A flooring contractor needs a ride-on laser screed: a self-propelled machine that strikes off, levels and vibrates fresh concrete to the height set by a rotating laser on site. One operator drives it into the placed concrete and finishes the slab while backing out. It replaces a crew with hand-held straightedges.

The contractor runs its own fleet and pays for its repairs. Parts worn by concrete must come off with hand tools. A machine that fails on the slab must be rolled away before the concrete sets. The raised head must not fall if its drive fails. Sites have no power supply, cement splashes everything, and machines are hosed down daily. A middle-priced machine is wanted, with 150 built a year.

| Need | Target or limit |
|---|---|
| Finished strip per pass | at least 2.0 m |
| Slab thickness, from the ground under the wheels | 50 to 250 mm |
| Surface against the laser plane | within 3 mm |
| Screeding pace with 20 mm of surplus concrete | at least 4 m/min |
| Pull against the concrete | 4.5 kN |
| Concrete clinging to the head | 40 kg |
| Rider, standing or perched | 1,000 N |
| Travel speed | at least 50 m/min |
| Turning radius of the outer wheels | at most 3.5 m |
| Length, width, height (site doors and trailer) | 3.5 x 3.0 x 2.7 m |
| Mass without rider | 800 kg |
| Work without refuelling or recharging | 4 h |
| Air temperature | up to 40 °C |

## Design

**The case that sizes the machine**

The worst case is a 50 mm slab at full pull. The concrete then pushes the leading blade forward with 4.5 kN, about 113 mm above the ground. Everything above that blade works as a lever.

**Decisions**

1. **No boom; the machine drives for its reach.** The head weighs about 195 kg (estimate) and may carry 40 kg of concrete. On a 3 m boom that needs 235 x 3 / 1.28 = 550 kg at the rear axle just for balance, which an 800 kg machine can't spare. The head therefore hangs close ahead of the front axle.

2. **Two frames fold about one king pin.** A steered front tyre of 356 mm radius would swing to about 300 mm from the centreline at 30°, through a frame 400 mm to each side. Folding 30° gives (0.56 cos 30° + 0.72) / sin 30° = 2.41 m at the middle of the front axle, or 2.97 m at the outer tyre. The 50/28 mm cylinder gives 1,348 mm² x 10 MPa x 0.096 m = 1.3 kN·m at 100 bar and its shortest arm, and 2.3 at 180 bar. Whether that turns the machine at a standstill is to be tested. The hinge has no roll freedom, so a rear wheel can lift on rough ground.

3. **A petrol engine drives one hydraulic pump.** Batteries for 6 kW over 4 h hold 24 kWh and weigh about 160 kg. A 16 kW engine turns a 10 cm³ pump at 3,600 rpm: 36 L/min, or 10.8 kW at 180 bar. The auger takes 28 L/min; slow travel and levelling share the rest. A pressure compensator under each valve keeps one movement from disturbing another.

4. **All four wheels pull.** Each 400 cm³ motor is rated at 400 N·m, so the pull is 4 x 400 / 0.356 = 4.5 kN. At 25 rpm travel is 56 m/min. The motors have spring brakes. For recovery, pins free the rear wheels, and a tow valve and hand pump release the front ones.

5. **Plow, auger, scraper and float follow in that order as the machine reverses.** They stand 23, 8, 4 and 0 mm above the finished surface. The 150 mm auger on a 76 mm tube, with 160 mm pitch, moves 211 L/min half full at 206 rpm. The brief needs 0.020 x 2.53 x 4 = 202 L/min, counting the wing that gathers concrete beyond the right end. Its motor sits above the shaft and drives through a chain case that projects 80 mm. A motor in line, 138 mm long behind its flange, would hold the head farther from walls.

6. **Two through-rod cylinders lift and guide the head.** Single-rod cylinders with a 63 mm bore and 45 mm rod would have areas in the ratio 2.04, and so would raise and lower at different speeds. Here the areas are equal, and the upper rods carry the laser masts. A strike on one corner of the head at full pull sets the rod: it could put about 6 kN on the nearer one, or 6 x 0.690 = 4.14 kN·m at the gland's guide. A 35 mm rod would see about 980 MPa there and bend; 45 mm brings it to 463 MPa in 42CrMo4, which yields at 650 MPa in bars over 40 mm. Plain drag gives 2.25 kN x 0.690 m = 1.55 kN·m, or 174 MPa. The rods' ends are turned down to 35 mm for the foot sleeves and mast clamps; at the sleeve the strike gives 6 x 0.314 = 1.88 kN·m, or 448 MPa before the notch of the 1.5 mm fillet, whose fatigue life has yet to be worked out. Lifting needs only about 7 bar. The left foot is rigid and the right one pinned, so the head has height and roll and can't bind.

7. **The cross beam pitches on two arms.** Full drag on the thin slab makes 4.5 x 0.812 = 3.65 kN·m. The 40/22 mm cylinder holds it with about 145 bar at its shortest arm, 288 mm. Each half of the 100 x 60 x 4 mm beam carries 1.83 kN·m, or 43 MPa of shear. A corner strike puts 6 x 0.812 = 4.87 kN·m into the nearer half: 113 MPa, against about 205 at yield. End caps keep the tube square. Its walls are stressed most at the tips of the cylinder's lever, up to about 290 MPa in S355, an estimate still to be tested.

8. **The laser measures the head itself.** One receiver on each mast closes that side's height loop. A tilt sensor on the head's foot closes the pitch loop, so it also sees the rods bend. Counterbalance valves on the lift, steering and pitch cylinders hold them if a hose fails.

9. **The float hangs on six rubber mounts.** It is 5 mm aluminium with a 2,000 N vibrator at 75 Hz. That should lie between its own modes at about 55 and 105 Hz, an estimate still to be tested.

10. **Petrol stays away from heat and battery.** A plain steel shield stands between tank and engine. A welded dam surrounds the battery's hatch, and the fuel valve hangs below the deck. Its hose passes about 0.1 m from a battery post, though; a guard between them isn't in the model yet.

**Making 150 a year**

- Frames: sawn tube and laser-cut plate in S235 and S355, MIG welded in jigs. No dies or patterns have to be paid off. Hinge bores are finished in line after welding.
- Covers and tank walls: 2 mm DC01, laser-cut and bent with a 2 mm inner radius, then powder coated.
- Head: bent S235 in three bolted lengths. Plow and scraper are bolted 450 HB wear steel.
- Pins and rods: turned from quenched and tempered 42CrMo4; pins are zinc plated, rods ground and chromed.
- Manifold: milled 6061-T6 with drilled galleries.
- Bought: engine, pump, motors, valves, steering and pitch cylinders, bearings, chain, tyres, cooler, receivers, vibrator and controls.

**Hoses and cables**

Hoses and the main loom cross the hinge near its axis, so folding hardly stretches them. Coiled cables follow the receivers. Large hose arches follow the auger motor.

**Assembly and service**

1. Weld and coat the frames, fit the valves to the front one, and join both with the king pin.
2. Fit oil tank, deck, filter, fuse box, fuel tank, engine with pump, and cooler. The battery slides in last, from behind.
3. Fit steering cylinder, hood, console and wheels.
4. Bolt on the arms, hang the cross beam and pin its cylinder.
5. Build the lifts aside and close their trunnions.
6. Build the head aside and bolt it to the feet.
7. Add tilt sensor, masts, receivers and deck cover.

Blades, oil filter and battery change with hand tools; the bushes need a press. The oil tank has a drain plug but no clean-out cover.

**Check against the brief**

| Target | Verdict |
|---|---|
| Strip 2.0 m | Met: scraper 2.31 m, float 2.33 m |
| Slab 50 to 250 mm | Met: sole travels from 14 to 392 mm; chassis clears 281 mm |
| Within 3 mm | To be tested; the plow's edge may give 2 to 6 mm, but the scraper follows it |
| 4 m/min | To be tested: 211 against 202 L/min leaves 4%, on a guess that the auger runs half full; its torque in stiff concrete is open too. Too little volume calls for a larger motor sprocket, which costs torque |
| Pull 4.5 kN | Motors give it at their rating; the grip needed, 0.45 with the rider, is to be tested. Whether the M20 joint at the piston stays closed as the rods bend must be worked out before release |
| Clinging 40 kg | Met: about 10 of 180 bar in one lift if it all hangs at that end |
| Rider 1,000 N | Met: about 42 MPa in one step arm, with the load at the footplate's rear corner, and 28 in the saddle's post when perched on its front edge; S235 yields at 235 |
| Travel 50 m/min | Met: 56 |
| Radius 3.5 m | Met: 2.97 m |
| Size | Met: under 3.2 m long with the head pitched, 2.62 m wide, 2.41 m high |
| Mass 800 kg | Missed: about 921 kg estimated. Before release the buyer must accept that, or 121 kg must come off, which would raise the grip needed to 4.5 / (7.85 + 1.0) = 0.51. Which parts can give up that much has yet to be worked out; the model has the full weight |
| 4 h | To be tested: about 12 L needed, 15 L carried |
| 40 °C air | To be tested: 4.5 kW of heat puts the oil at about 76 °C |
| Recovery by hand | Missed so far: the hand pump serves only the brakes, so a way to raise the head without the engine must be added |
| Worn parts off with hand tools | Met: blades, wing, auger and float are held by screws |
| Head held if its drive fails | To be tested: the counterbalance valves sit on the lifts themselves |
| Cement splashes, daily hosing | To be tested: console and chain case have gaskets, junction boxes are IP65 |
| Middle price | Not costed; parts and labour have to be priced |

design.py (build123d, millimetres) builds the pieces and their assembly, and ends with product, the parts list, where each made piece names the folder of its shop programs. Its other words: bodies: what moves as one, the first standing still; joins: how the copies of a body hold; joints: a tree, each at 0 in the pose drawn; stops: copies that meet at the end of a range; loops: pins that close a linkage; couples: gears, screws, belts and cables; rolls: how it runs on the floor; cables: drawn only; order: each copy with the way it comes from, and how far; show: about six seconds of the product at work; along: threaded on before the wire is fixed; carries: the load of its use; yearly: how many are made in a year; spec: the ratings, loads, sizes and flows of such a product; drives: what moves each axis; tools: tool points with their payload. Part 1 of 6:

FILE: design.py
"""Ride-on concrete laser screed: two articulated frames, a pitching cross beam, two through-rod lifts and an auger head."""
import functools
from math import atan2, cos, degrees, hypot, pi, radians, sin, tan

from build123d import *


# x points forward to the head, y to the operator's left; the origin is on the floor under the front axle.
SIDES = (-1, 1)  # right, left: odd copies are on the right
UP, DOWN, FORE, AFT, LEFT, RIGHT = (0, 0, 1), (0, 0, -1), (1, 0, 0), (-1, 0, 0), (0, 1, 0), (0, -1, 0)
CLEAR = {3: 3.4, 4: 4.5, 5: 5.5, 6: 6.6, 8: 9, 10: 11, 12: 13.5, 16: 17.5, 20: 22}
PITCH = {3: 0.5, 4: 0.7, 5: 0.8, 6: 1, 8: 1.25, 10: 1.5, 12: 1.75, 16: 2, 20: 2.5, 24: 3}
CLINCH_HOLE = {5: 6.4, 6: 8.7}
RIVET_NUT, WELD_NUT = {6: (9, 14), 8: (11, 16)}, {8: (14, 6.5), 10: (17, 8)}  # hole, length; DIN 929 flats, height
LEAD_IN, KEYWAY_DEPTH = 0.5, 3.3
SKIN, SKIN_R = 2, 2  # covers: thickness and inner bend radius
PORT, PORT_PITCH, PORT_DEPTH = 16, 1.5, 16  # hose ports: ISO 9974 M16 x 1.5
FITTING_L, NIPPLE_L, HOSE_D, PILOT_HOSE_D, WORKING_BAR = 55, 30, 16, 10, 180
UNION, UNION_SPAN, UNION_FLATS = 18, (8, 19), 22  # ISO 8434-1 12L: the M18 x 1.5 cone end that takes a swivel nut
RETURN, RETURN_BORE, RETURN_HOSE_D, RETURN_NIPPLE_D, RETURN_FITTING_L = 22, 14, 24, 28, 70  # ISO 9974 M22 x 1.5 and DN16 hose: 36 L/min at 3 m/s
RETURN_UNION, RETURN_SPAN, RETURN_FLATS = 26, (10, 22), (27, 32)  # ISO 8434-1 18L: cone end; flats of adapter and nut
SUCTION, SUCTION_PITCH, SUCTION_BORE, SUCTION_HOSE_D = 33, 2, 25, 34  # ISO 9974 M33 x 2: 36 L/min at 1.2 m/s

# Pivots: 25 mm pins in ISO 4379 flanged bushes
PIN_D, PIN_PLAY, BUSH_D, BUSH_L, BUSH_FLANGE_D, BUSH_FLANGE = 25, 0.04, 32, 16, 38, 4
PIN_HEAD_D, PIN_HEAD, PIN_THREAD, PIN_THREAD_L, WASHER_T = 38, 10, 20, 31, 3
PIN_FLATS, KEEPER, KEEPER_PLAY = 32, (20, 44, 6), 0.3  # a spanner holds each pin by its flats, and a keeper against one flat stops it turning in its lugs
KEEPER_R, KEEPER_SCREWS = PIN_FLATS / 2 + KEEPER_PLAY + KEEPER[0] / 2, [(0, -12), (0, 12)]
END_PLAY, PIN_FILLET = 0.8, 0.5  # along a pin between welded cheeks; at its shoulder
LUG_T, LUG_R, LUG_REACH, CLEVIS_PIN_D, CLEVIS_W, CLEVIS_DEPTH = 15, 22, 55, 16, 40, 32
PAD_PLATE_T = 12  # the lugs stand on pads that lead their loads to the corners of the tubes

# Wheels; their own z points outward from the middle of the tyre
TYRE_R, WHEELBASE, TRACK, KNOBS = 356, 1280, 1010, 48
BEAD_R, RIM_R, RIM_LIP_R, RIM_W, RIM_WALL = 266.5, 248, 281, 68, 4  # 21 inch bead seat
WELL_R, WELL_HALF, WELL_MOUTH, STEM_D, STEM_Z = RIM_R + RIM_WALL, 13, 19, 8, -7  # drop centre: with one side in it, the bead passes the flange
DISC_T, TEARDROPS, TEARDROP_TURN = 8, 6, 82
HUB_R, HUB_T, HUB_BOLT_R, HUB_BOLTS, HUB_BOLT_TURN = 128, 10, 103, 8, 15
BOSS_D, BOSS_COLLAR_D, BOSS_Z = 70, 78, (-45, 30)
PULL_PIN_R, PULL_PIN_TURN, PULL_PIN_D, PULL_PIN_THREAD, PULL_PIN_PITCH = 68, 130, 12, 20, 1.5
FREE_Z, FREE_BUSH, DRIVE_PLATE_R, DRIVE_PLATE_Z, DRIVE_HOLES = (-1, 29.8), (50, 55, 30), 86, -12, 6  # rear free-wheel hubs on ISO 3547 bushes
AXLE_WASHER, AXLE_TIP = (66, 8), 66
AXLE_D, AXLE_KEY = 32, (10, 8, 63)  # key DIN 6885 A
MOTOR_PILOT_D, MOTOR_BOLT, MOTOR_BACK = 100, 53, -265
DRAIN_TEE, BRAKE_TEE, TEE_ARM = -30, 30, 18  # on the back of each motor, above and below its axis

# Tube sections: width, height, wall
POST, RAIL, DECK_TUBE, FRONT_POST, BEAM = (100, 100, 4), (40, 60, 4), (50, 100, 4), (50, 50, 4), (100, 60, 4)
AXLE, ROUND_WALL = (150, 100, 4), 3

# Rear frame
FRAME_HALF, SIDE_T = 392, 8
BODY_HALF = FRAME_HALF + SIDE_T
POST_X, POST_TOP, CAP_T = -1290, 1368, 6
POST_Y, BAY_HALF = FRAME_HALF - POST[1] / 2, FRAME_HALF - POST[1]
POST_FRONT, POST_BACK = POST_X + POST[0] / 2, POST_X - POST[0] / 2
RAIL_Y = BAY_HALF + RAIL[0] / 2
BASE_Z, DECK_Z, FLOOR_T, DECK_T = 430, 710, 4, 5  # underside of the base rails, top of the deck rails
FLOOR_Z, DECK_TOP = BASE_Z + RAIL[1] + FLOOR_T, DECK_Z + DECK_T
BULKHEAD_X, BULKHEAD_T, SKIRT_Z = -671, 6, 400
CROSS_X, ENGINE_RAIL_X = (-1310, -1120, BULKHEAD_X - RAIL[0] / 2), -950  # the back stays open for the battery
STEP_Y, STEP_BACK, STEP_HALF, STEP_T, STEP_Z = 170, -1760, 260, 5, BASE_Z + RAIL[1]  # footplate
SADDLE_X, SADDLE_Z, SADDLE_T, SADDLE_BOLTS = -1650, 1120, 6, [(u, v) for u in (-45, 45) for v in (-60, 60)]
WEB_X, WEB_T = (-1000, -684), 4
YOKE_HALF, YOKE_T, YOKE_R, YOKE_L, YOKE_LEGS = 76, 6, 14, 120, (136, 56)  # over each rear motor; its legs at the side plate and at its inner end
DECK_SCREWS = [(x, s * RAIL_Y) for x in (-1200, -960, -720) for s in SIDES]
BRACKET_AT, BRACKET_BOLTS = (-1188, 843), [(u, v) for u in (-36, 36) for v in (-50, 50)]
HANDLE_D, HANDLE_WALL, HANDLE_Z, HANDLE_BEND_R, HANDLE_END_Y = 22, 2, 1440, 33, 215

# Hood
HOOD_Z, HOOD_KNEE_X, HOOD_SLOPE, HOOD_HALF, HOOD_LIP = 1272, -754, 32, 408, 18
NOSE_SHOULDER, NOSE_TIP, NOSE_Z = (-608, BODY_HALF + SKIN), (-452, 160), 712
PANEL_EDGE = [(-1290, HOOD_Z - 6), (-1290, 1058), (-1058, 806), (-1058, SKIRT_Z)]
PANEL_SCREWS = [(-1276, 1245), (-1276, 1095), (-1250, 1035), (-1155, 932), (-1052, 820), (-1044, 765), (-1044, 595)]
BULKHEAD_SCREWS = [(382, z) for z in (432, 560, 688)]
HOOD_KNOBS = [(x, 378) for x in (-1160, -865)]
KEY_HOLE, KEY_HOLE_SIZE = (-938, 852), (184, 94)
SLOT_W, SLOT_PITCH, SLOT_WEB = 7, 16, 8
REAR_PANEL_Z, REAR_SCREWS = (496, 1264), [(s * 320, z) for s in SIDES for z in (560, 880, 1200)]

# Console
CONSOLE_BACK, CONSOLE_FRONT, CONSOLE_Z, CONSOLE_TOP, CONSOLE_SLOPE = -1290, -1025, 1284, 1444, 15
ARM_PLATE_T, CONSOLE_SIDE_T = 6, 4
CONSOLE_HALF = BAY_HALF - ARM_PLATE_T
CONSOLE_BOLTS = [(x, z) for x in (-1190, -1065) for z in (1302, 1346)]
DESK_L = (CONSOLE_FRONT - CONSOLE_BACK) / cos(radians(CONSOLE_SLOPE))
DESK_SCREWS = [(u * (DESK_L / 2 - 18), v) for u in SIDES for v in (-255, -85, 85, 255)]  # on the desk: up the slope, across
SCREEN_AT, SCREEN_SCREWS = (40, 0), [(u, v) for u in (-57, 57) for v in (-107, 107)]
CONTROL_D, JOYSTICK_AT, STOP_AT, DIAL_AT = 22, (-72, -110), (-62, 215), (30, 215)  # IEC 60947 22 mm holes
SELECTORS_AT = [(-72, v) for v in (-40, 15, 70, 125)]
BOARD_SIZE, BOARD_T, BOARD_AT, STANDOFF_L = (130, 200), 1.6, (-1130, 0), 10
BOARD_POSTS = [(-3, 49), (-3, -13), (-10, -55)]  # between the rows of parts, against the engine's shaking
BOARD_HOLES = [(u, v) for u in (-59, 59) for v in (-93, -31, 31, 93)] + BOARD_POSTS
LOOM_HOLES, GROMMET_D = [(-1258, y) for y in (130, 190)], 25
GASKET_T, GASKET_GAP, WEEP_HOLES = 3, 2, [(CONSOLE_FRONT - 12, s * 260) for s in SIDES]  # foam gaskets, free and as squeezed
SUPPLY_PLUG, LOOM_PLUG, SCREEN_PLUG, DIAL_PLUG, JOYSTICK_PLUG = (-36, 84), (18, 84), (30, -84), (0, -84), (-34, -84)
SELECTOR_PLUGS = [(-48, v) for v in (-56, -28, 22, 50)]

# Engine bay
CRANK = (-930, 10, 878)  # the crankshaft where it leaves the engine
MOUNT_H, ENGINE_FEET = 30, [(u, v) for u in (-100, 100) for v in (-40, -190)]
BELL_L, BELL_SCREWS = 130, [(u, v) for u in (-58, 58) for v in (-58, 58)]
SAE_A_PILOT, SAE_A_BOLTS = 82.55, [(-53.2, 0), (53.2, 0)]  # SAE J744 A two-bolt flange
TANK, TANK_BASE_T, FUEL_X, OIL_X = (180, 520, 195), 3, -1240, -815
TANK_BOLTS = [(u, v) for u in (-40, 40) for v in (-274, 274)]
NECK_Y, NECK_D, NECK_H, NECK_BORE, CAP_THREAD, CAP_PITCH, CAP_THREAD_L = -190, 50, 55, 32, 42, 2, 21
OIL_PORTS, RETURN_AT, SUCTION_AT = [(-40, 130), (-120, 45)], (150, 50), (-215, 45)  # case drains of the wheel motors and of the pump; the oil stands 155 deep
DIFFUSER, DIFFUSER_HOLE, DIFFUSER_HOLES = (38, 2, 174), 12, range(24, 160, 22)  # diameter, wall, length
OIL_DRAIN_AT, BAFFLE_Y, BAFFLE_H, DIPSTICK_L = (0, 190), -160, 130, 165
SPOUT_Z, SPOUT_ANGLE, SPOUT_L, SPOUT_WALL = 150, 45, 45, 1.5  # petrol is filled outside the rear panel; the spout's hole ends the fill 2.1 L under the roof
FUEL_OUTLET_AT, FUEL_VENT_AT, FUEL_VENT_L = (-25, -190), (0, -100), 45  # in the tank's base and in its roof
SHIELD_X, SHIELD_HALF, SHIELD_H, SHIELD_WING = -1141, 290, 385, 90
DAM_L, DAM_HALF, DAM_H, FUEL_GROMMET_AT = 79, 114, 20, (-1100, FUEL_OUTLET_AT[1])
FUEL_VALVE_L, FUEL_BARB, FUEL_PLUG, FUEL_COIL = 36, (30, 22), (26, 50), (28, 64)  # barb and plug: reach, place on the body; coil: diameter, end
TANK_BOSS_L, SUCTION_BOSS_L, RETURN_BOSS_L, TANK_SPIGOTS = 14, 16, 16, (24, 40, 32)
EXHAUST_AT, EXHAUST_END, EXHAUST_HOLE = (-60, 220), 392, 70  # from the crankshaft; the tailpipe ends just inside the left panel
BATTERY_X, BATTERY_SIZE, BATTERY_ROD_X, BATTERY_BAR_T, POST_CLAMP = -1138, (131, 196, 160), 76, 8, (34, 22)
COOLER_X, COOLER_BOLTS, COOLER_CORE = -525, [(0, -160), (0, 160)], ((-25, 38), 280, 290)
DECK_HATCHES, FLOOR_HATCH = [(-1088, 245, 86, 80), (-1102, 0, 56, 200), (-612, 0, 96, 220)], (-1000, 0)  # x, y, length, width
TERMINALS, FUSE_GLANDS = [(38, -70), (38, 70)], (-33, -11, 11, 33)
LOOM_BRACKET_AT, CLIP_WALL, CLIP_TAB = (-1188, RAIL_Y + RAIL[0] / 2, 628), 2, 1.5
CABLE_CLIPS, LOOM_CLIPS = [(-1105, 329, -25), (-860, 262, 0)], [(-890, 290, 180), (-810, 290, 180)]  # x, y, turn
POWER_CABLE_D, LOOM_D = 10, 14

# Steering
HINGE_X, STEER_RANGE, SPINE_Z = -560, 30, 520
TONGUE_GAP = POST[1] / 2 + LUG_T + BUSH_FLANGE  # from the spine's middle to each hinge lug
STEER_Y, STEER_BASE_X = -130, -160
HINGE_PAD_Y, HINGE_PAD_Z = (-175, 90), (420, 690)
ANCHOR_T, ANCHOR_Y, SPINE_CAP = 20, (-165, -POST[1] / 2), (112, 10)  # the pad of the steering bracket; the spine's end plate: width, thickness
STEER_ROD_X = BULKHEAD_X + BULKHEAD_T + LUG_REACH
STEER_CYLINDER = (60, 28, 300, 140)  # barrel, rod, barrel's end, rod's inner end

# Front frame
FRONT_DECK_Z, FRONT_BACK, FRONT_POST_X, FRONT_POST_Z = 755, -190, 310, 400
FRONT_RAIL_Y, FRONT_BAY_HALF = FRAME_HALF - DECK_TUBE[0] / 2, FRAME_HALF - DECK_TUBE[0]
FRONT_RAIL_END, FRONT_FACE = FRONT_POST_X - FRONT_POST[0] / 2, FRONT_POST_X + FRONT_POST[0] / 2
BRACE_D, BRACE_RUN, BRACE_ANGLE = 40, 150, 50
COVER_SCREWS = [(x, s * FRONT_RAIL_Y) for x in (-140, 240) for s in SIDES]
GUARD_Y, GUARD_Z, GUARD_X, STRIP_T, GUARD_SCREWS = (-314, -120), (405, 604), FRONT_FACE - 6, 6, [(-296, 435), (-296, 574)]
SEAT_T, ARM_T, BRIDGE_X, BRIDGE_TOP = 10, 12, 385, 865
ARM_Y = FRAME_HALF + SEAT_T
ARM_BOLTS = [(x, z) for x in (357, 440) for z in (690, 792)]
JUNCTION_T, JUNCTION_Z, GUSSET_T = 8, POST[1] / 2, 6
MANIFOLD, STATIONS = (100, 336, 76), [50 * k - 125 for k in range(6)]
MANIFOLD_Z, MANIFOLD_BOLTS = SPINE_Z + JUNCTION_Z + JUNCTION_T, [(u, v) for u in (-40, 40) for v in (-157, 157)]
# ISO 4401-03-03 as the standard lists it, looking on the subplate: from the first bolt to the right, and downward
ISO_4401 = {"F1": (0, 0), "F2": (40.5, -0.75), "F3": (40.5, 31.75), "F4": (0, 31), "G": (33, 31.75),
            "P": (21.5, 25.9), "A": (12.7, 15.5), "T": (21.5, 5.1), "B": (30.2, 15.5), "X": (0, 22)}
VALVE_FACE = {name: (u - ISO_4401["P"][0], ISO_4401["A"][1] - v) for name, (u, v) in ISO_4401.items()}  # x and y from the middle of a station
VALVE_BOLTS, VALVE_PORT_D, VALVE_PIN = [VALVE_FACE[name] for name in ("F1", "F2", "F3", "F4")], 6, (4, 5)  # G takes the locating pin: diameter, depth
GALLERY_DEPTH, GALLERY_X, WORK_PORT_DEPTHS = 60, 15, {"A": 44, "B": 14}
GALLERIES = {"P": (-GALLERY_X, -GALLERY_DEPTH), "T": (GALLERY_X, -GALLERY_DEPTH), "X": (-23, -27)}  # pressure, return, and the load signal to the pump
GALLERY_PORTS = {(name, s): RETURN if (name, s) == ("T", 1) else PORT for name in GALLERIES for s in SIDES}
SENSE_D, COMPENSATOR_H, VALVE_BODY, VALVE_PLUG = 3.3, 40, (70, 46, 42), (86, 47)  # each coil's socket: its mouth and its height
DIVIDER_SIZE, DIVIDER_PORT_Z, DIVIDER_BOLTS, BRAKE_PORT = (110, 56), -20, [(0, -25), (0, 25)], (-30, -40)
DISTRIBUTOR_Z, DISTRIBUTOR_EAR, DISTRIBUTOR_DEPTH, TRUNK_Y = 739, 182, 32, -158
BOX_SIZE, BOX_EAR, FRONT_BOX_Y, BEAM_BOX_Y = (96, 170, 64), 96, -165, -190
LID_SCREWS, LID_RECESS, BOX_SOCKET_AT = [(u * (BOX_SIZE[0] / 2 - 9), v * (BOX_SIZE[1] / 2 - 9)) for u in SIDES for v in SIDES], (8, 3), (-26, 27)

# Cross beam and pitch axis
HEAD_X, BEAM_Z, BEAM_HALF = 865, 860, 530
BEAM_BACK, BEAM_TOP = HEAD_X - BEAM[0] / 2, BEAM_Z + BEAM[1] / 2
BEAM_CAP_T, BEAM_LAND = 6, 3  # the end plates' thickness; how far they and the lever's tips stay inside the tube's outline for their beads
PITCH_AT, PITCH_RANGE, PIVOT_Y, PIVOT_W, PIVOT_H, PIVOT_TAIL = (765, 925), 5, 354, 66, 80, 30
PIVOT_BOLTS = [(u, v) for u in (-21, 21) for v in (-22, 22)]
PIVOT_BEARING, PIVOT_SLOT = (42, 16, 29.3, 20), 6  # ISO 12240-1 GE25: outer ring, its width, inner ring's face, its width
BRACKET_T, FORK_T = 10, 20
PITCH_BASE, PITCH_LEVER = (FRONT_FACE + LUG_REACH, 695), (645, 645)
PITCH_CYLINDER = (50, 22, 170, 85)
PITCH_PAD = (180, 88)  # length, height
FORK_Y, LEAD_D, LEAD_CLIPS = (BEAM_HALF - 80, 706), 5, [(HEAD_X + 38, y) for y in (120, 430)]  # the tilt sensor's lead runs along the beam

# Lifts; their own y points to the middle of the machine and their z is measured from the floor
LIFT_Y, TRUNNION_Z, LIFT_RANGE = 630, 928, (-375, 3)
TRUNNION_BLOCK, JOURNAL_L = (90, 45, BEAM[0] + 2 * FORK_T - 2 * BUSH_FLANGE - END_PLAY), 22  # in one piece with its journals
TRUNNION_BOLTS = [(u, v) for u in (-58, 58) for v in (-86, -50)]
TRUNNION_CAP = (60, 45, 24)  # diameter, spigot, length
BARREL_D, BARREL_BORE, BARREL_Z, ROD_D, MAST_D = 76, 63, (787, 1336), 45, 35  # the rods' ends are turned down to the masts' diameter
GLAND_HEAD, GLAND_THREAD, GLAND_PITCH, GLAND_THREAD_L, GLAND_SPIGOT, GLAND_L = 12, 68, 1.5, 24, 58, 73
SEAL_W, SEAL_GROOVE_D, STATIC_SEAL_AT, WIPER, WIPER_LIP = 4.8, 57.2, 50, (53, 6), 3
BACK_UP_T = 1.4  # ISO 3601-2 groove for one back-up ring, which lies on the O-ring's dry side
SEAL_GROOVE = (STATIC_SEAL_AT - SEAL_W / 2 - BACK_UP_T, STATIC_SEAL_AT + SEAL_W / 2)
SEAL_LEAD_D, SEAL_LEAD_ANGLE, ROD_LEAD = 66, 20, (1, 3)  # the cones that lead the seals into the bore and onto the rods
ROD_SEAL, ROD_GUIDE = (55, (16, 24)), (ROD_D, 50, 30)  # groove for a U-cup ISO 5597, diameter and span; lined guide bush ISO 3547
GLAND_NOSE = (58, 10)  # it stops the piston short of the feed: diameter, and width of the slots that let the oil past
PISTON_SEAL, METAL_GAP = (52, (17.9, 22.1)), 0.5  # glide ring ISO 7425-1
GUIDE_T, GUIDE_PLAY, GUIDE_GAP = 2.5, 0.1, 3  # guide strips ISO 10766: at 120 C they take up 0.06 of the play and 2.1 of the gap between their ends
PISTON_GUIDES = (BARREL_BORE - 2 * GUIDE_T - GUIDE_PLAY, [(4, 13.7), (26.3, 36)])
STUD_SEAL_SEAT = (26, 2)  # for an O-ring 20 x 2.5
PISTON_Z, PISTON_STUD, PISTON_STUD_L, ROD_TOP = (1232, 1272), 20, 66, 1812  # the piston meets the upper gland at full raise
SLEEVE_D, SLEEVE_Z, FOOT_THREAD, FOOT_THREAD_L = 48, (690, 766), 24, 32  # the sleeve then stays 3 under the wiper's lip
FOOT_PILOT, ROD_FILLET, ROD_FLATS, FLAT_L = 42, 1.5, 30, 18  # the rod's end stands in the sleeve and takes the plow's drag; fillet at its shoulder; spanner flats
PORT_BLOCK, PORT_BLOCK_Z, LIFT_PORTS_Z = (40, 40, 95), 1112, (1136, 1183)
LOAD_VALVE_T, LOAD_VALVE_SCREWS, FACE_SEAL_SEAT = 30, [(u, z) for u in (-14, 14) for z in (8, 87)], (13, 1.5)  # for O-rings 9 x 2
PIPE_D, PIPE_WALL, PIPE_Y, PIPE_BEND_R, PIPE_SOCKET, FEED_INSET = 10, 1.5, 68, 18, 6, 53
CLAMP_X, CLAMP_W, CLAMP_H, CLAMP_SCREW, CLAMP_SLIT, CLAMP_SLIT_END = (-47, 28), 50, 96, (-33, 24), 2, -4
MAST_TOP, RECEIVER_Z, RECEIVER_D, RECEIVER_STACK, RECEIVER_TURNS = 2400, 1938, 102, (45, 327, 342), (40, 75)

# Head; its own origin is the middle of the beam's top
HEAD_Z, HEAD_HALF, HEAD_T, HEAD_LIP, HEAD_WALL = 608, 135, 4, 55, 160
HEAD_RIGHT, HEAD_JOINT, HEAD_LEFT = -1226, 910, 1160
RIB_T, RIB_W, RIB_Y, END_RIB_Y, RIB_DROP = 10, 35, 480, -1138, 198
FLANGE_BOLTS = [(-80, 17), (150, 14), (152, -120)]
FOOT_PLATE, DOUBLER_W, DOUBLER_T, FOOT_BOLTS = (240, 130, 8), 170, 6, [(u, v) for u in (-106, 0, 106) for v in (-52, 52)]
FOOT_TOP = HEAD_Z + DOUBLER_T + FOOT_PLATE[2]
TEE_D, TEE_Z, FOOT_LUG_T, FOOT_GAP = 52, 672, 20, 120
TEE_L = FOOT_GAP - 2 * BUSH_FLANGE - END_PLAY
FOOT_BAR, CHEEK_T, CHEEK_BOLTS = (180, 50, 50), 10, [(-66, 660), (66, 660)]
TILT_Z, TILT_BOLTS = 662, [(0, -30), (0, 30)]  # the tilt sensor is on the head's left foot, so that it reads what the drag bends the rods
MIDDLE_W, MIDDLE_BACK = 100, 90
AUGER_Z, AUGER_TUBE, AUGER_Y = 472, (76, 5), (-1125, 1100)
FLIGHT, FLIGHT_PITCH, FLIGHT_TURNS = (37, 4), 160, 6.9  # each of two lengths
JOURNAL_D, JOURNAL_GRIP, SHOULDER_D, PLUG_L, PLUG_PROUD, RING_L = 35, 0.02, 45, 40, 6, 43  # size 207 bearings
IDLE_Y, PILLOW_H, PILLOW_W, PILLOW_BOLT, CARRIER_T, ADJUST_T = -1187, 47.6, 44, 63.5, 12, 10
STUDS, JACKS = [(u, v) for u in (-PILLOW_BOLT, PILLOW_BOLT) for v in (-25, 25)], [(-28, -20), (28, -20)]
COVER_D, COVER_L, COVER_POCKET, COVER_SCREW_R = 94, 23, (64, 15), 41.5
OUTER_RING = (72, 19)  # the cover's screws stand in the iron outside it
FLANGE_UNIT_BOLTS = [(u, v) for u in (-46, 46) for v in (-46, 46)]
CASE_T, CASE_DEPTH, CASE_HALF = 8, 70, [(0, 771), (85, 771), (135, 640), (135, 480), (70, 402), (0, 402)]
CASE_SCREWS, SPACER = [(-105, 560), (105, 560)], (14, 2.5)
CHAIN_PITCH, TEETH, CHAIN_CENTRES, CHAIN_Y, STRAIGHT_LINKS = 19.05, (14, 18), 209.2, 1205, 11  # ISO 606 12B-2, 38 links
ROLLER_D, LINK_H, STRAND_PITCH, TOOTH_W = 12.07, 16.1, 19.46, 10.8
DRIVE_Z, DRIVE_END, AUGER_END, CHAIN_TAKE_UP = AUGER_Z + CHAIN_CENTRES, 1214, 1222, 10
AUGER_MOTOR_Y = HEAD_LEFT - SKIN
AUGER_KEY, DRIVE_KEY, AUGER_KEY_AT = (10, 8, 40), (8, 7, 32), 1194
COUPLERS_Y, COUPLER_Z, COUPLER_L = (1075, 1112), 55, 238
FLOAT_X, FLOAT_Z, FLOAT_T, FLOAT_HALF, FLOAT_SOLE, FLOAT_H = 1117, 389, 5, 1166, 160, 180
SCRAPER_Z, SCRAPER_T, SCRAPER_BOLT_Z, SCRAPER_BOLTS_Y = (FLOAT_Z + 4, 500), 6, 476, (-1020, -790, -260, 260, 790, 1020)
PLOW_Z, PLOW_T, PLOW_HALF, PLOW_BOLT_Z, PLOW_BOLTS_Y = FLOAT_Z + 23, 6, 1040, 574, (-1000, -760, -250, 250, 760, 1000)  # 15 above the auger's underside
PLOW_TRAVEL = (-12, 5)  # in its slots: lowered, it passes less to the auger, for a faster pace
PLOW_GUSSETS_Y, PLOW_GUSSET_DROP, PLOW_GUSSET_L = (RIB_Y, HEAD_JOINT - RIB_T), 125, 120  # inside the beam, each under one of its ribs
ISOLATOR_Y, ISOLATOR_Z, ISOLATOR_D, ISOLATOR_PLATE_T = (-905, 0, 905), (433, 541), 60, 12
ISOLATOR_X = HEAD_X + HEAD_HALF + RIB_W + ISOLATOR_PLATE_T
WING_ROOT_Y, WING_FLARE, WING_L, WING_TOP, WING_BASE_T = -1195, 33, 195, 562, 5
WING_BOLTS = [(-1210, 583), (-1168, 583), (-1168, 525)]
WING_KNEE_Z, WING_TOE, WING_RIB_Z, WING_RIB_DROOP = HEAD_Z - HEAD_WALL - 6, (-34, SCRAPER_Z[0] + 2), 436, 16
VIBRATOR, PAD_T, VIBRATOR_BOLTS = (1208, 0, 463), 12, [(u, v) for u in (-47, 47) for v in (-28, 28)]
LINER_LEGS, LINER_HALF, LINER_NOTCH = (150, 168), 210, 130  # the doubler under the vibrator ends in fish mouths
PAD_Z = FLOAT_Z + 2 * FLOAT_T


# Features

def outline(corners, plane=Plane.XY):
    """A face through corners (u, v) or (u, v, radius)."""
    with BuildSketch(plane) as sketch:
        Polygon(*[corner[:2] for corner in corners], align=None)
        for u, v, *radius in corners:
            if any(radius):
                fillet(sketch.vertices().sort_by_distance((u, v, 0))[0], radius[0])
    return sketch.sketch


def rectangle(us, vs, radius=0):
    return [(us[0], vs[0], radius), (us[1], vs[0], radius), (us[1], vs[1], radius), (us[0], vs[1], radius)]


def about(size, middle=0):
    return middle - size / 2, middle + size / 2


def mirrored(half):
    """A whole outline from its half at positive u."""
    return [*half, *[(-u, *rest) for u, *rest in half[::-1] if u]]


def circle_of(radius, count, turn=0):
    return [(radius * cos(a), radius * sin(a)) for a in (radians(turn + 360 * k / count) for k in range(count))]


def moved(points, by):
    return [(u + by[0], v + by[1]) for u, v in points]


def level(x=0, y=0, z=0):
    """A plane for a plan sketch in machine coordinates, with the piece's origin at x, y."""
    return Plane((-x, -y, z))


def across(x=0, z=0, width=0):
    """The same for a side view (x, z); an extrusion of that width lies evenly about the origin."""
    return Plane((-x, width / 2, -z), FORE, RIGHT)


def facing(y=0, z=0, x=0):
    """The same for a front view (y, z)."""
    return Plane((x, -y, -z), LEFT, FORE)


def plate(corners, thickness, plane=Plane.XY, mode=Mode.ADD):
    extrude(outline(corners, plane), thickness, dir=plane.z_dir, mode=mode)


def block(xs, ys, zs, radius=0, mode=Mode.ADD):
    plate(rectangle(xs, ys, radius), zs[1] - zs[0], Plane.XY.offset(zs[0]), mode)


def bosses(d, centres, span, plane=Plane.XY, mode=Mode.ADD):
    with BuildSketch(plane.offset(span[0])) as sketch:
        with Locations(*centres):
            Circle(d / 2)
    extrude(sketch.sketch, span[1] - span[0], dir=plane.z_dir, mode=mode)


def boss(d, span, plane=Plane.XY, at=(0, 0)):
    bosses(d, [at], span, plane)


def holes(d, centres, span, plane=Plane.XY):
    bosses(d, centres, span, plane, Mode.SUBTRACT)


def bore(d, span, plane=Plane.XY, at=(0, 0)):
    holes(d, [at], span, plane)


def seat(d, span, plane=Plane.XY, at=(0, 0), mouths=(0, 1)):
    """A bore for a pin, bush or shaft, with a lead-in at the ends of span that mouths names."""
    r, (a, b), (low, high) = d / 2, span, [LEAD_IN * (k in mouths) for k in (0, 1)]
    profile = list(dict.fromkeys([(0, a), (r + low, a), (r, a + low), (r, b - high), (r + high, b), (0, b)]))
    centre = plane.from_local_coords(at)
    revolve(outline(profile, Plane(centre, plane.x_dir, -plane.y_dir)), Axis(centre, plane.z_dir), mode=Mode.SUBTRACT)


def hexagon(flats, span, plane=Plane.XY):
    plate(circle_of(flats / 2 / cos(pi / 6), 6), span[1] - span[0], plane.offset(span[0]))


def turned(profile, mode=Mode.ADD):
    """A profile (radius, z) revolved about z."""
    revolve(outline(profile, Plane.XZ), Axis.Z, mode=mode)


def steps(diameters, start=0, bore_d=0, chamfers=1):
    """The profile of a stepped shaft from (diameter, end) pairs, with a lead-in at each end."""
    profile = []
    for d, end in diameters:
        profile += [(d / 2, start), (d / 2, end)]
        start = end
    (r0, z0), (r1, z1) = profile[0], profile[-1]
    return [(bore_d / 2, z0), (r0 - chamfers, z0), (r0, z0 + chamfers), *profile[1:-1], (r1, z1 - chamfers), (r1 - chamfers, z1), (bore_d / 2, z1)]


def relief(d, pitch, shoulder, way):
    """The groove that ends an outside thread at a shoulder: its diameter and its span."""
    return d - 1.5 * pitch, sorted((shoulder, shoulder + 2 * way * pitch))


def groove(d, span):
    turned(rectangle((d / 2, d), span), Mode.SUBTRACT)


def spanner_flats(span, plane):
    """Two spanner flats on a rod along z, square to the plane's normal."""
    for s in SIDES:
        plate(rectangle(about(ROD_D), span), ROD_D, plane.offset(s * ROD_FLATS / 2 - ROD_D * (s < 0)), Mode.SUBTRACT)


def pin_flats(span):
    """Two spanner flats on the head or collar of a pivot pin, square to x."""
    for s in SIDES:
        block(sorted((s * PIN_FLATS / 2, s * PIN_HEAD_D)), about(PIN_HEAD_D), span, mode=Mode.SUBTRACT)


def slots(rows, width, span, plane=Plane.XY, turn=0, mode=Mode.SUBTRACT):
    """Round-ended slots (u, v, length)."""
    with BuildSketch(plane.offset(span[0])) as sketch:
        for length in {row[2] for row in rows}:
            with Locations(*[row[:2] for row in rows if row[2] == length]):
                SlotOverall(length, width, rotation=turn)
    extrude(sketch.sketch, span[1] - span[0], dir=plane.z_dir, mode=mode)


def vent(us, vs, columns, limit=lambda v: 1e4):
    """Slots in a brick pattern; limit gives the last u of the row at v."""
    pitch, rows = (us[1] - us[0] + SLOT_WEB) / columns, []
    for k, v in enumerate(range(vs[0], vs[1] + 1, SLOT_PITCH)):
        for column in range(int(columns) + 1):
            start = us[0] + (column - k % 2 / 2) * pitch
            a, b = round(max(start, us[0])), round(min(start + pitch - SLOT_WEB, us[1], limit(v)))
            if b - a > 3 * SLOT_W:
                rows.append(((a + b) / 2, v, b - a))
    return rows


def bent(line, thickness, radius):
    """The section of a sheet that lies on the left of line, with bends of that inner radius."""
    points = [Vector(*p) for p in line]
    normals = [Vector(a.Y - b.Y, b.X - a.X).normalized() for a, b in zip(points, points[1:])]
    near, far = [], []
    for p, a, b in zip(points, normals[:1] + normals, normals + normals[-1:]):
        turn, q = a.cross(b).Z, p + (a + b) * (thickness / (1 + a.dot(b)))
        radii = (0, 0) if abs(turn) < 1e-6 else (radius + thickness, radius) if turn > 0 else (radius, radius + thickness)
        near.append((p.X, p.Y, radii[0]))
        far.append((q.X, q.Y, radii[1]))
    return near + far[::-1]


def flange(plane, start, end, height, margin=0):
    """A square lip on the edge start-end of a cover that lies on plane; seen from inside, the cover is on the edge's left."""
    a, b = plane.from_local_coords(start), plane.from_local_coords(end)
    way = (b - a).normalized()
    section = Plane(b - way * margin, way.cross(plane.z_dir), -way)
    reach = SKIN + SKIN_R
    plate(bent([(-1, 0), (reach, 0), (reach, height)], SKIN, SKIN_R), (b - a).length - 2 * margin, section)


def tube(section, length, plane=Plane.XY):
    w, h, wall = section
    plate(rectangle(about(w), about(h), 2 * wall), length, plane)
    plate(rectangle(about(w - 2 * wall), about(h - 2 * wall), wall), length, plane, Mode.SUBTRACT)


def elbow(d, wall, path):
    """A round tube along three points in the y-z plane, with the bend's radius at the middle one."""
    with BuildLine(Plane.YZ) as line:
        FilletPolyline(*[p[:2] for p in path], radius=path[1][2])
    with BuildSketch(Plane(line.wire() @ 0, z_dir=line.wire() % 0)) as ring:
        Circle(d / 2)
        Circle(d / 2 - wall, mode=Mode.SUBTRACT)
    sweep(ring.sketch, line.wire())


def keyseat(d, key, middle):
    """A closed keyseat on the +x side of a shaft along z."""
    slots([(0, middle, key[2])], key[0], (d / 2 - key_depth(key), d), Plane.YZ, 90)


def key_depth(key):
    return key[1] - 3


def keyway(d, key, span):
    block((0, d / 2 + KEYWAY_DEPTH), about(key[0]), span, mode=Mode.SUBTRACT)


def clip_reach(d):
    """From the middle of a cable to the screw of its clip."""
    return d / 2 + CLIP_WALL + 6


def hood_height(x):
    """The underside of the sloping part of the hood lid."""
    return HOOD_Z - SKIN / cos(radians(HOOD_SLOPE)) - (x - HOOD_KNEE_X) * tan(radians(HOOD_SLOPE))


def aim(point, way, x_dir):
    """The place at point with the piece's z along way."""
    return Plane(tuple(point), x_dir, tuple(way)).location


# Wheels

RIM_SECTION = [(RIM_R, -WELL_HALF - 3), (BEAD_R - 5, -WELL_MOUTH - 3), (BEAD_R - 5, -RIM_W / 2), (RIM_LIP_R, -RIM_W / 2), (RIM_LIP_R, RIM_WALL - RIM_W / 2),
               (BEAD_R, RIM_WALL - RIM_W / 2), (BEAD_R, -WELL_MOUTH), (WELL_R, -WELL_HALF)]
RIM_SECTION += [(r, -z) for r, z in RIM_SECTION[::-1]]
HUB_HOLES, PULL_PIN_AT = circle_of(HUB_BOLT_R, HUB_BOLTS, HUB_BOLT_TURN), circle_of(PULL_PIN_R, 1, PULL_PIN_TURN)
MOTOR_HOLES = [(u * MOTOR_BOLT, v * MOTOR_BOLT) for u in SIDES for v in SIDES]
BOSS_PROFILE = steps([(BOSS_D - 0.1, DISC_T + HUB_T), (BOSS_COLLAR_D, BOSS_Z[1])], BOSS_Z[0])
FREE_HUB_PROFILE = steps([(BOSS_D - 0.1, DISC_T + HUB_T), (BOSS_COLLAR_D, FREE_Z[1])], FREE_Z[0], chamfers=0.5)
DRIVE_BOSS_PROFILE = steps([(BOSS_D - 0.1, FREE_Z[0] - 0.2), (FREE_BUSH[0] - 0.05, BOSS_Z[1])], BOSS_Z[0])


def make_rim():
    with BuildPart() as rim:
        turned(RIM_SECTION)
        bore(STEM_D + 0.5, (-BEAD_R, 0), Plane.YZ, (0, STEM_Z))
    return rim.part


def make_wheel_disc():
    with BuildPart() as disc:
        boss(2 * RIM_R - 0.2, (0, DISC_T))
        bore(BOSS_D + 0.3, (0, DISC_T))
        holes(CLEAR[10], HUB_HOLES, (0, DISC_T))
        holes(PULL_PIN_THREAD + 1, PULL_PIN_AT, (0, DISC_T))
        holes(12, circle_of(162, TEARDROPS, TEARDROP_TURN + 180 / TEARDROPS), (0, DISC_T))
        for k in range(TEARDROPS):
            plane = Plane.XY.rotated((0, 0, TEARDROP_TURN + 360 * k / TEARDROPS))
            plate([(120, 0, 6), (228, -44, 27), (228, 44, 27)], DISC_T, plane, Mode.SUBTRACT)
            plate([(172, 0, 8), (238, -37, 14), (238, 37, 14)], DISC_T, plane.rotated((0, 0, 180 / TEARDROPS)), Mode.SUBTRACT)
    return disc.part


def make_hub_flange():
    with BuildPart() as hub:
        boss(2 * HUB_R, (0, HUB_T))
        bore(BOSS_D + 0.3, (0, HUB_T))
        holes(CLEAR[10], HUB_HOLES, (0, HUB_T))
    return hub.part


def make_hub_boss():
    with BuildPart() as hub:
        turned(BOSS_PROFILE)
        seat(AXLE_D, BOSS_Z)
        keyway(AXLE_D, AXLE_KEY, BOSS_Z)
    return hub.part


def make_free_flange():
    with BuildPart() as hub:
        add(make_hub_flange())
        holes(PULL_PIN_THREAD, PULL_PIN_AT, (0, HUB_T))
    return hub.part


def make_free_hub():
    with BuildPart() as hub:
        turned(FREE_HUB_PROFILE)
        seat(FREE_BUSH[1], FREE_Z)
    return hub.part


def make_drive_boss():
    with BuildPart() as hub:
        turned(DRIVE_BOSS_PROFILE)
        seat(AXLE_D, BOSS_Z)
        keyway(AXLE_D, AXLE_KEY, BOSS_Z)
    return hub.part


def make_drive_plate():  # it turns a rear wheel by the pull pin; with the pin out, the wheel runs free on its bush
    with BuildPart() as driver:
        boss(2 * DRIVE_PLATE_R, (0, HUB_T))
        bore(BOSS_D + 0.3, (0, HUB_T))
        holes(PULL_PIN_D + 0.4, circle_of(PULL_PIN_R, DRIVE_HOLES, PULL_PIN_TURN), (0, HUB_T))
    return driver.part


def make_axle_washer():
    with BuildPart() as washer:
        boss(AXLE_WASHER[0], (0, AXLE_WASHER[1]))
        bore(PIN_THREAD + 0.5, (0, AXLE_WASHER[1]))
    return washer.part


# Rear frame

RAIL_L, STEP_L = BULKHEAD_X - POST_FRONT, CROSS_X[0] - RAIL[0] / 2 - STEP_BACK
STEP_TUBE_X, STEP_TUBE_L, FOOTPLATE_X = STEP_BACK + RAIL[0] / 2, 2 * STEP_Y - RAIL[0], STEP_BACK + RAIL[0] + 12
DECK_NUTS = moved(ENGINE_FEET, CRANK) + moved(TANK_BOLTS, (FUEL_X, 0)) + moved(COOLER_BOLTS, (COOLER_X, 0))
CLIP_SCREWS = [moved(circle_of(clip_reach(d), 1, turn - 90), (x, y))[0] for d, clips in ((POWER_CABLE_D, CABLE_CLIPS), (LOOM_D, LOOM_CLIPS)) for x, y, turn in clips]
STRUT_L, HANDLE_RISE, HANDLE_REACH = DECK_Z - BASE_Z - 2 * RAIL[1], HANDLE_Z - POST_TOP, POST_Y - HANDLE_END_Y - 3


def make_rear_post():
    with BuildPart() as post:
        tube(POST, POST_TOP - BASE_Z)
        for y, z in REAR_SCREWS:  # both rows, so that one post serves either side
            seat(RIVET_NUT[6][0], (-POST[0] / 2, POST[2] - POST[0] / 2), Plane.YZ, ((POST_Y - abs(y)) * y / abs(y), z - BASE_Z), [0])
    return post.part


def make_post_cap():
    with BuildPart() as cap:
        block(about(POST[0] + 12), about(POST[1] + 12), (0, CAP_T), 8)
        bore(HANDLE_D + 0.4, (0, CAP_T))
    return cap.part


def make_handle():
    with BuildPart() as handle:
        elbow(HANDLE_D, HANDLE_WALL, [(0, 0), (0, HANDLE_RISE, HANDLE_BEND_R), (HANDLE_REACH, HANDLE_RISE)])
    return handle.part


def make_side_plate():
    side, span = across(-WHEELBASE, TYRE_R, SIDE_T), (0, SIDE_T)
    with BuildPart() as wall:
        plate([(-1364, 281, 12), (-1196, 281, 20), (-1030, SKIRT_Z, 10), (-1030, 832, 20), (POST_FRONT, 1060, 20), (POST_FRONT, HOOD_Z - 6, 4),
               (POST_BACK, HOOD_Z - 6, 4), (POST_BACK, 460, 10), (-1364, 440, 10)], SIDE_T, side)
        bore(MOTOR_PILOT_D + 0.4, span, side, (-WHEELBASE, TYRE_R))
        holes(CLEAR[12], moved(MOTOR_HOLES, (-WHEELBASE, TYRE_R)), span, side)
        holes(CLEAR[8], moved(BRACKET_BOLTS, BRACKET_AT), span, side)
        holes(6, PANEL_SCREWS, span, side)
    return wall.part


def make_motor_yoke():  # it closes the foot of a post, and its legs brace the side plate on both sides of the motor
    long, short = YOKE_LEGS
    with BuildPart() as yoke:
        plate(bent([(YOKE_HALF, -long), (YOKE_HALF, 0), (-YOKE_HALF, 0), (-YOKE_HALF, -long)], YOKE_T, YOKE_R), YOKE_L, across())
        plate([(-30, -long), (-YOKE_L, -long), (-YOKE_L, -short)], 2 * YOKE_HALF, facing(x=-YOKE_HALF), Mode.SUBTRACT)
        bore(10, (-YOKE_T, 0), at=(0, -POST[1] / 2))  # drains the post
    return yoke.part


def make_base_rail():
    with BuildPart() as rail:
        tube(RAIL, RAIL_L, Plane.YZ)
    return rail.part


def make_deck_rail():
    with BuildPart() as rail:
        tube(RAIL, RAIL_L, Plane.YZ)
        for x, y in DECK_SCREWS[::2]:
            seat(RIVET_NUT[8][0], (RAIL[1] / 2 - RAIL[2], RAIL[1] / 2), at=(x - POST_FRONT, 0), mouths=[1])
    return rail.part


def make_cross_rail():
    with BuildPart() as rail:
        tube(RAIL, 2 * BAY_HALF, across(width=2 * BAY_HALF))
    return rail.part


def make_hinge_strut():
    with BuildPart() as strut:
        tube(RAIL, STRUT_L)
    return strut.part


def make_side_web():
    side, (back, front), low, high = across(WEB_X[0], BASE_Z, WEB_T), WEB_X, BASE_Z + 20, DECK_Z - 20
    with BuildPart() as web:
        plate(rectangle(WEB_X, (low, high), 6), WEB_T, side)
        bore(120, (0, WEB_T), side, ((back + front) / 2, (low + high) / 2))
    return web.part


def make_loom_bracket():
    with BuildPart() as bracket:
        block(about(50), (-24, 62), (0, SKIN), 6)
        bore(GROMMET_D, (0, SKIN))
    return bracket.part


def make_step_arm():
    with BuildPart() as arm:
        tube(RAIL, STEP_L, Plane.YZ)
    return arm.part


def make_footplate():
    length = POST_BACK - 10 - FOOTPLATE_X
    with BuildPart() as step:
        plate(bent([(-STEP_HALF, 35), (-STEP_HALF, 0), (STEP_HALF, 0), (STEP_HALF, 35)], STEP_T, STEP_T), length, Plane.YZ)
        slots([(x, y, 100) for x in range(45, int(length) - 30, 40) for y in (-70, 70)], 14, (0, STEP_T), turn=90)
    return step.part


def make_step_tube():
    with BuildPart() as rail:
        tube(RAIL, STEP_TUBE_L, across(width=STEP_TUBE_L))
    return rail.part


def make_saddle_post():
    with BuildPart() as post:
        tube(RAIL, SADDLE_Z - SADDLE_T - STEP_Z)
    return post.part


def make_saddle_plate():
    with BuildPart() as top:
        block((STEP_BACK - 8 - SADDLE_X, 70), about(160), (-SADDLE_T, 0), 20)
        holes(CLEAR[8], SADDLE_BOLTS, (-SADDLE_T, 0))
    return top.part


def make_saddle_gusset():
    back = STEP_BACK + 8 - SADDLE_X
    with BuildPart() as gusset:
        plate([(back, 0), (back, -130, 4), (back + 24, -130, 6), (60, -14, 6), (60, 0)], SADDLE_T, across(0, SADDLE_T, SADDLE_T))
    return gusset.part


def make_floor():
    plan, span = level(OIL_X), (0, FLOOR_T)
    with BuildPart() as floor:
        plate(rectangle((POST_FRONT + 8, BULKHEAD_X - RAIL[0] - 6), about(2 * RAIL_Y), 6), FLOOR_T, plan)
        holes(CLEAR[8], moved(TANK_BOLTS, (OIL_X, 0)), span, plan)
        holes(CLEAR[6], [(BATTERY_X + s * BATTERY_ROD_X, 0) for s in SIDES], span, plan)
        bore(60, span, plan, FLOOR_HATCH)
        bore(50, span, plan, (OIL_X - OIL_DRAIN_AT[0], -OIL_DRAIN_AT[1]))
    return floor.part


def make_bulkhead():
    front, span = facing(0, SPINE_Z), (0, BULKHEAD_T)
    with BuildPart() as wall:
        plate(rectangle(about(2 * NOSE_SHOULDER[1]), (SKIRT_Z, DECK_Z), 4), BULKHEAD_T, front)
        holes(CLEAR[6], [(s * y, z) for y, z in BULKHEAD_SCREWS for s in SIDES], span, front)
    return wall.part

def make_engine_deck():
    plan, span = level(CRANK[0]), (0, DECK_T)
    half = [(POST_BACK + 2, BAY_HALF - 2, 4), (POST_FRONT + 8, BAY_HALF - 2, 4), (POST_FRONT + 8, RAIL_Y + 20, 4), (BULKHEAD_X + 4, RAIL_Y + 20, 4),
            (BULKHEAD_X + 4, BODY_HALF - 4, 4), (NOSE_SHOULDER[0] - 4, BODY_HALF - 4, 4), (NOSE_TIP[0] - 10, NOSE_TIP[1] - 2, 4)]
    with BuildPart() as deck:
        plate([*[(x, -y, r) for x, y, r in half], *half[::-1]], DECK_T, plan)
        holes(CLEAR[8], DECK_SCREWS + DECK_NUTS, span, plan)
        holes(4, CLIP_SCREWS, span, plan)
        bore(NECK_D + 20, span, plan, (OIL_X, -NECK_Y))
        holes(44, moved([FUEL_OUTLET_AT], (FUEL_X, 0)), span, plan)
        bore(GROMMET_D, span, plan, FUEL_GROMMET_AT)
        for x, y, length, width in DECK_HATCHES:
            plate(rectangle(about(length, x), about(width, y), 20), DECK_T, plan, Mode.SUBTRACT)
    return deck.part


def make_heat_shield():  # it stands between petrol tank and engine, and its seam on the deck keeps a leak from the battery
    line = [(-SHIELD_WING, -SHIELD_HALF), (0, -SHIELD_HALF), (0, SHIELD_HALF), (-SHIELD_WING, SHIELD_HALF)]
    with BuildPart() as shield:
        plate(bent(line, SKIN, SKIN_R), SHIELD_H)
        plate([(-SHIELD_WING, 40), (-20, SHIELD_H), (-SHIELD_WING, SHIELD_H)], 2 * SHIELD_HALF, across(width=2 * SHIELD_HALF), Mode.SUBTRACT)
    return shield.part


def make_hatch_dam():  # seam-welded round the battery's hatch, it keeps out what is spilt on the deck
    with BuildPart() as dam:
        plate(bent([(0, -DAM_HALF), (DAM_L, -DAM_HALF), (DAM_L, DAM_HALF), (0, DAM_HALF)], SKIN, SKIN_R), DAM_H)
    return dam.part


def make_hinge_pad():  # it carries the lugs of hinge and steering cylinder across both struts and both cross rails
    with BuildPart() as pad:
        plate(rectangle(HINGE_PAD_Y, HINGE_PAD_Z, 25), PAD_PLATE_T, facing(0, SPINE_Z))
    return pad.part


def make_hinge_lug():
    with BuildPart() as lug:
        root = BULKHEAD_X + BULKHEAD_T + PAD_PLATE_T - HINGE_X
        plate([(root, -70), (38, -34, 30), (38, 34, 30), (root, 70)], LUG_T)
        seat(PIN_D, (0, LUG_T))
        holes(6, moved(KEEPER_SCREWS, (-KEEPER_R, 0)), (0, LUG_T))
    return lug.part


def make_cylinder_lug():
    with BuildPart() as lug:
        root = PAD_PLATE_T - LUG_REACH
        plate([(root, -35), (LUG_R, -19, 15), (LUG_R, 19, 15), (root, 35)], LUG_T, level(z=-LUG_T / 2))
        seat(CLEVIS_PIN_D, about(LUG_T))
    return lug.part


def make_console_arm():
    side, span = across(CONSOLE_FRONT, CONSOLE_Z, ARM_PLATE_T), (0, ARM_PLATE_T)
    with BuildPart() as arm:
        plate([(POST_X, 1280, 4), (-1040, 1280, 4), (-1040, 1364, 4), (-1090, 1364, 6), (-1135, 1420, 30), (-1215, 1448, 22), (-1228, 1400, 10),
               (-1195, 1364, 5), (POST_X, 1364, 4)], ARM_PLATE_T, side)
        slots([(-1166, 1398, 84)], 30, span, side, -32)  # lashing eye
        holes(CLEAR[8], CONSOLE_BOLTS, span, side)
    return arm.part


# Hood

FACET = Vector(NOSE_TIP[0] - NOSE_SHOULDER[0], NOSE_SHOULDER[1] - NOSE_TIP[1])  # of the right panel, in plan
SHELF_Z = HOOD_Z - SKIN


def side_panel(openings):
    """The right-hand panel; the vents give way to round openings (x, z, diameter)."""
    (x0, y0), top, reach = NOSE_SHOULDER, SHELF_Z - SKIN - SKIN_R, SKIN + SKIN_R
    side = Plane((-x0, SKIN, -NOSE_Z), FORE, RIGHT)  # its inner face; the origin is on the outer corner
    inside = Plane((-x0, 0, -NOSE_Z), FORE, LEFT)  # its outer face, seen from inside: v points down
    way = FACET.normalized()
    facet = Plane(Vector(-way.Y, way.X) * SKIN - Vector(0, 0, NOSE_Z), way, (way.Y, -way.X, 0))
    edge = lambda x: hood_height(x) - 2
    with BuildPart() as panel:
        plate([*PANEL_EDGE, (BULKHEAD_X - reach, SKIRT_Z), (BULKHEAD_X - reach, NOSE_Z), (x0 - 4, NOSE_Z), (x0 - 4, edge(x0 + 4)),
               (HOOD_KNEE_X - 6, top)], SKIN, side)
        plate(bent([(-5, 0), (0, 0), tuple(way * 5)[:2]], SKIN, SKIN_R), edge(x0 + 4) - NOSE_Z)
        plate([(4, NOSE_Z), (FACET.length, NOSE_Z), (FACET.length, edge(NOSE_TIP[0])), (4, edge(x0 + 4))], SKIN, facet)
        flange(inside, (POST_FRONT + 15, -top), (HOOD_KNEE_X - 15, -top), 38)
        flange(inside, (BULKHEAD_X - reach, 8 - NOSE_Z), (BULKHEAD_X - reach, -SKIRT_Z), 34)
        rows = vent((-1055, -622), (970, 1235), 4.5, lambda z: HOOD_KNEE_X + (HOOD_Z - 22 - z) / tan(radians(HOOD_SLOPE)))
        for x, z, d in openings:
            bore(d, (0, SKIN), side, (x, z))
            rows = [(u, v, length) for u, v, length in rows if abs(v - z) > d / 2 + SLOT_WEB or abs(u - x) > (d + length) / 2 + SLOT_WEB]
        slots(rows, SLOT_W, (0, SKIN), side)
        slots(vent((22, 264), (760, 1120), 3, lambda z: (edge(x0) - 26 - z) / tan(radians(HOOD_SLOPE)) / way.X), SLOT_W, (0, SKIN), facet)
        slots([(*KEY_HOLE, KEY_HOLE_SIZE[0])], KEY_HOLE_SIZE[1], (0, SKIN), side, 90)
        holes(CLEAR[6], PANEL_SCREWS, (0, SKIN), side)
        holes(CLINCH_HOLE[6], [(x, -y) for x, y in HOOD_KNOBS], (0, SKIN), level(x0, -y0, SHELF_Z - SKIN - NOSE_Z))
        holes(CLINCH_HOLE[6], [(-y, z) for y, z in BULKHEAD_SCREWS], (0, SKIN), facing(-y0, NOSE_Z, BULKHEAD_X - SKIN - x0))
    return panel.part


def make_right_panel():
    return side_panel([])


def make_left_panel():
    with BuildPart() as panel:
        add(side_panel([(CRANK[0] + EXHAUST_AT[0], CRANK[2] + EXHAUST_AT[1], EXHAUST_HOLE)]))
        mirror(about=Plane.XZ, mode=Mode.REPLACE)
    return panel.part


def make_nose_panel():
    front = facing(0, NOSE_Z, -SKIN)
    with BuildPart() as panel:
        plate(rectangle(about(2 * NOSE_TIP[1] - 2.4), (NOSE_Z, hood_height(NOSE_TIP[0]) - 2)), SKIN, front)
        slots(vent((-120, 120), (760, 1040), 3), SLOT_W, (0, SKIN), front)
    return panel.part


def make_hood_lid():
    half, c, s = HOOD_HALF - SKIN - SKIN_R, cos(radians(HOOD_SLOPE)), sin(radians(HOOD_SLOPE))
    top = Plane((0, 0, 0), FORE, DOWN)  # the outer faces, seen from inside
    slope = Plane((0, 0, 0), (c, 0, -s), (-s, 0, -c))
    back, rim = POST_FRONT + 8 - HOOD_KNEE_X, [(4, -half), (187, -half), (376, -163), (376, 163), (187, half), (4, half)]
    with BuildPart() as lid:
        plate(bent([(5 * c, -5 * s), (0, 0), (back, 0)], SKIN, SKIN_R), 2 * half, across(width=2 * half))
        plate(rim, SKIN, slope)
        flange(top, (back, -half), (-6, -half), HOOD_LIP, 3)
        flange(top, (-6, half), (back, half), HOOD_LIP, 3)
        for a, b in zip(rim, rim[1:]):
            flange(slope, a, b, HOOD_LIP, 4)
        for plane, rows in ((slope, (52, 200)), (top, (-200, -52))):
            slots([(v, u, length) for u, v, length in vent((-275, 275), rows, 12)], SLOT_W, (0, SKIN), plane, 90)
        holes(CLEAR[6] + 1.4, [(x - HOOD_KNEE_X, k * y) for x, y in HOOD_KNOBS for k in SIDES], (0, SKIN), top)
    return lid.part


def make_rear_panel():
    back, span = facing(0, REAR_PANEL_Z[0]), (0, SKIN)
    with BuildPart() as panel:
        plate(rectangle(about(2 * POST_Y + 60), REAR_PANEL_Z, 6), SKIN, back)
        holes(CLEAR[6], REAR_SCREWS, span, back)
        plate(rectangle(about(150, NECK_Y), (935, 1120), 25), SKIN, back, Mode.SUBTRACT)  # shows the fuel gauge
        plate(rectangle(about(80), about(152, DECK_TOP + SPOUT_Z - 6), 25), SKIN, back, Mode.SUBTRACT)  # passes over the spout and its cap
        slots(vent((-70, 260), (950, 1170), 4), SLOT_W, span, back)
    return panel.part


# Console

CONSOLE_LOW = CONSOLE_TOP - DESK_L * sin(radians(CONSOLE_SLOPE))
CONSOLE_X, TUB_HALF = (CONSOLE_BACK + CONSOLE_FRONT) / 2, CONSOLE_HALF - CONSOLE_SIDE_T
TUB_RIM = Pos(CONSOLE_X, 0, (CONSOLE_TOP + CONSOLE_LOW) / 2) * Rot(0, -CONSOLE_SLOPE, 0)
DESK = TUB_RIM * Pos(0, 0, GASKET_GAP)  # the desk's underside
CONTROLS_AT = [JOYSTICK_AT, STOP_AT, DIAL_AT, *SELECTORS_AT]
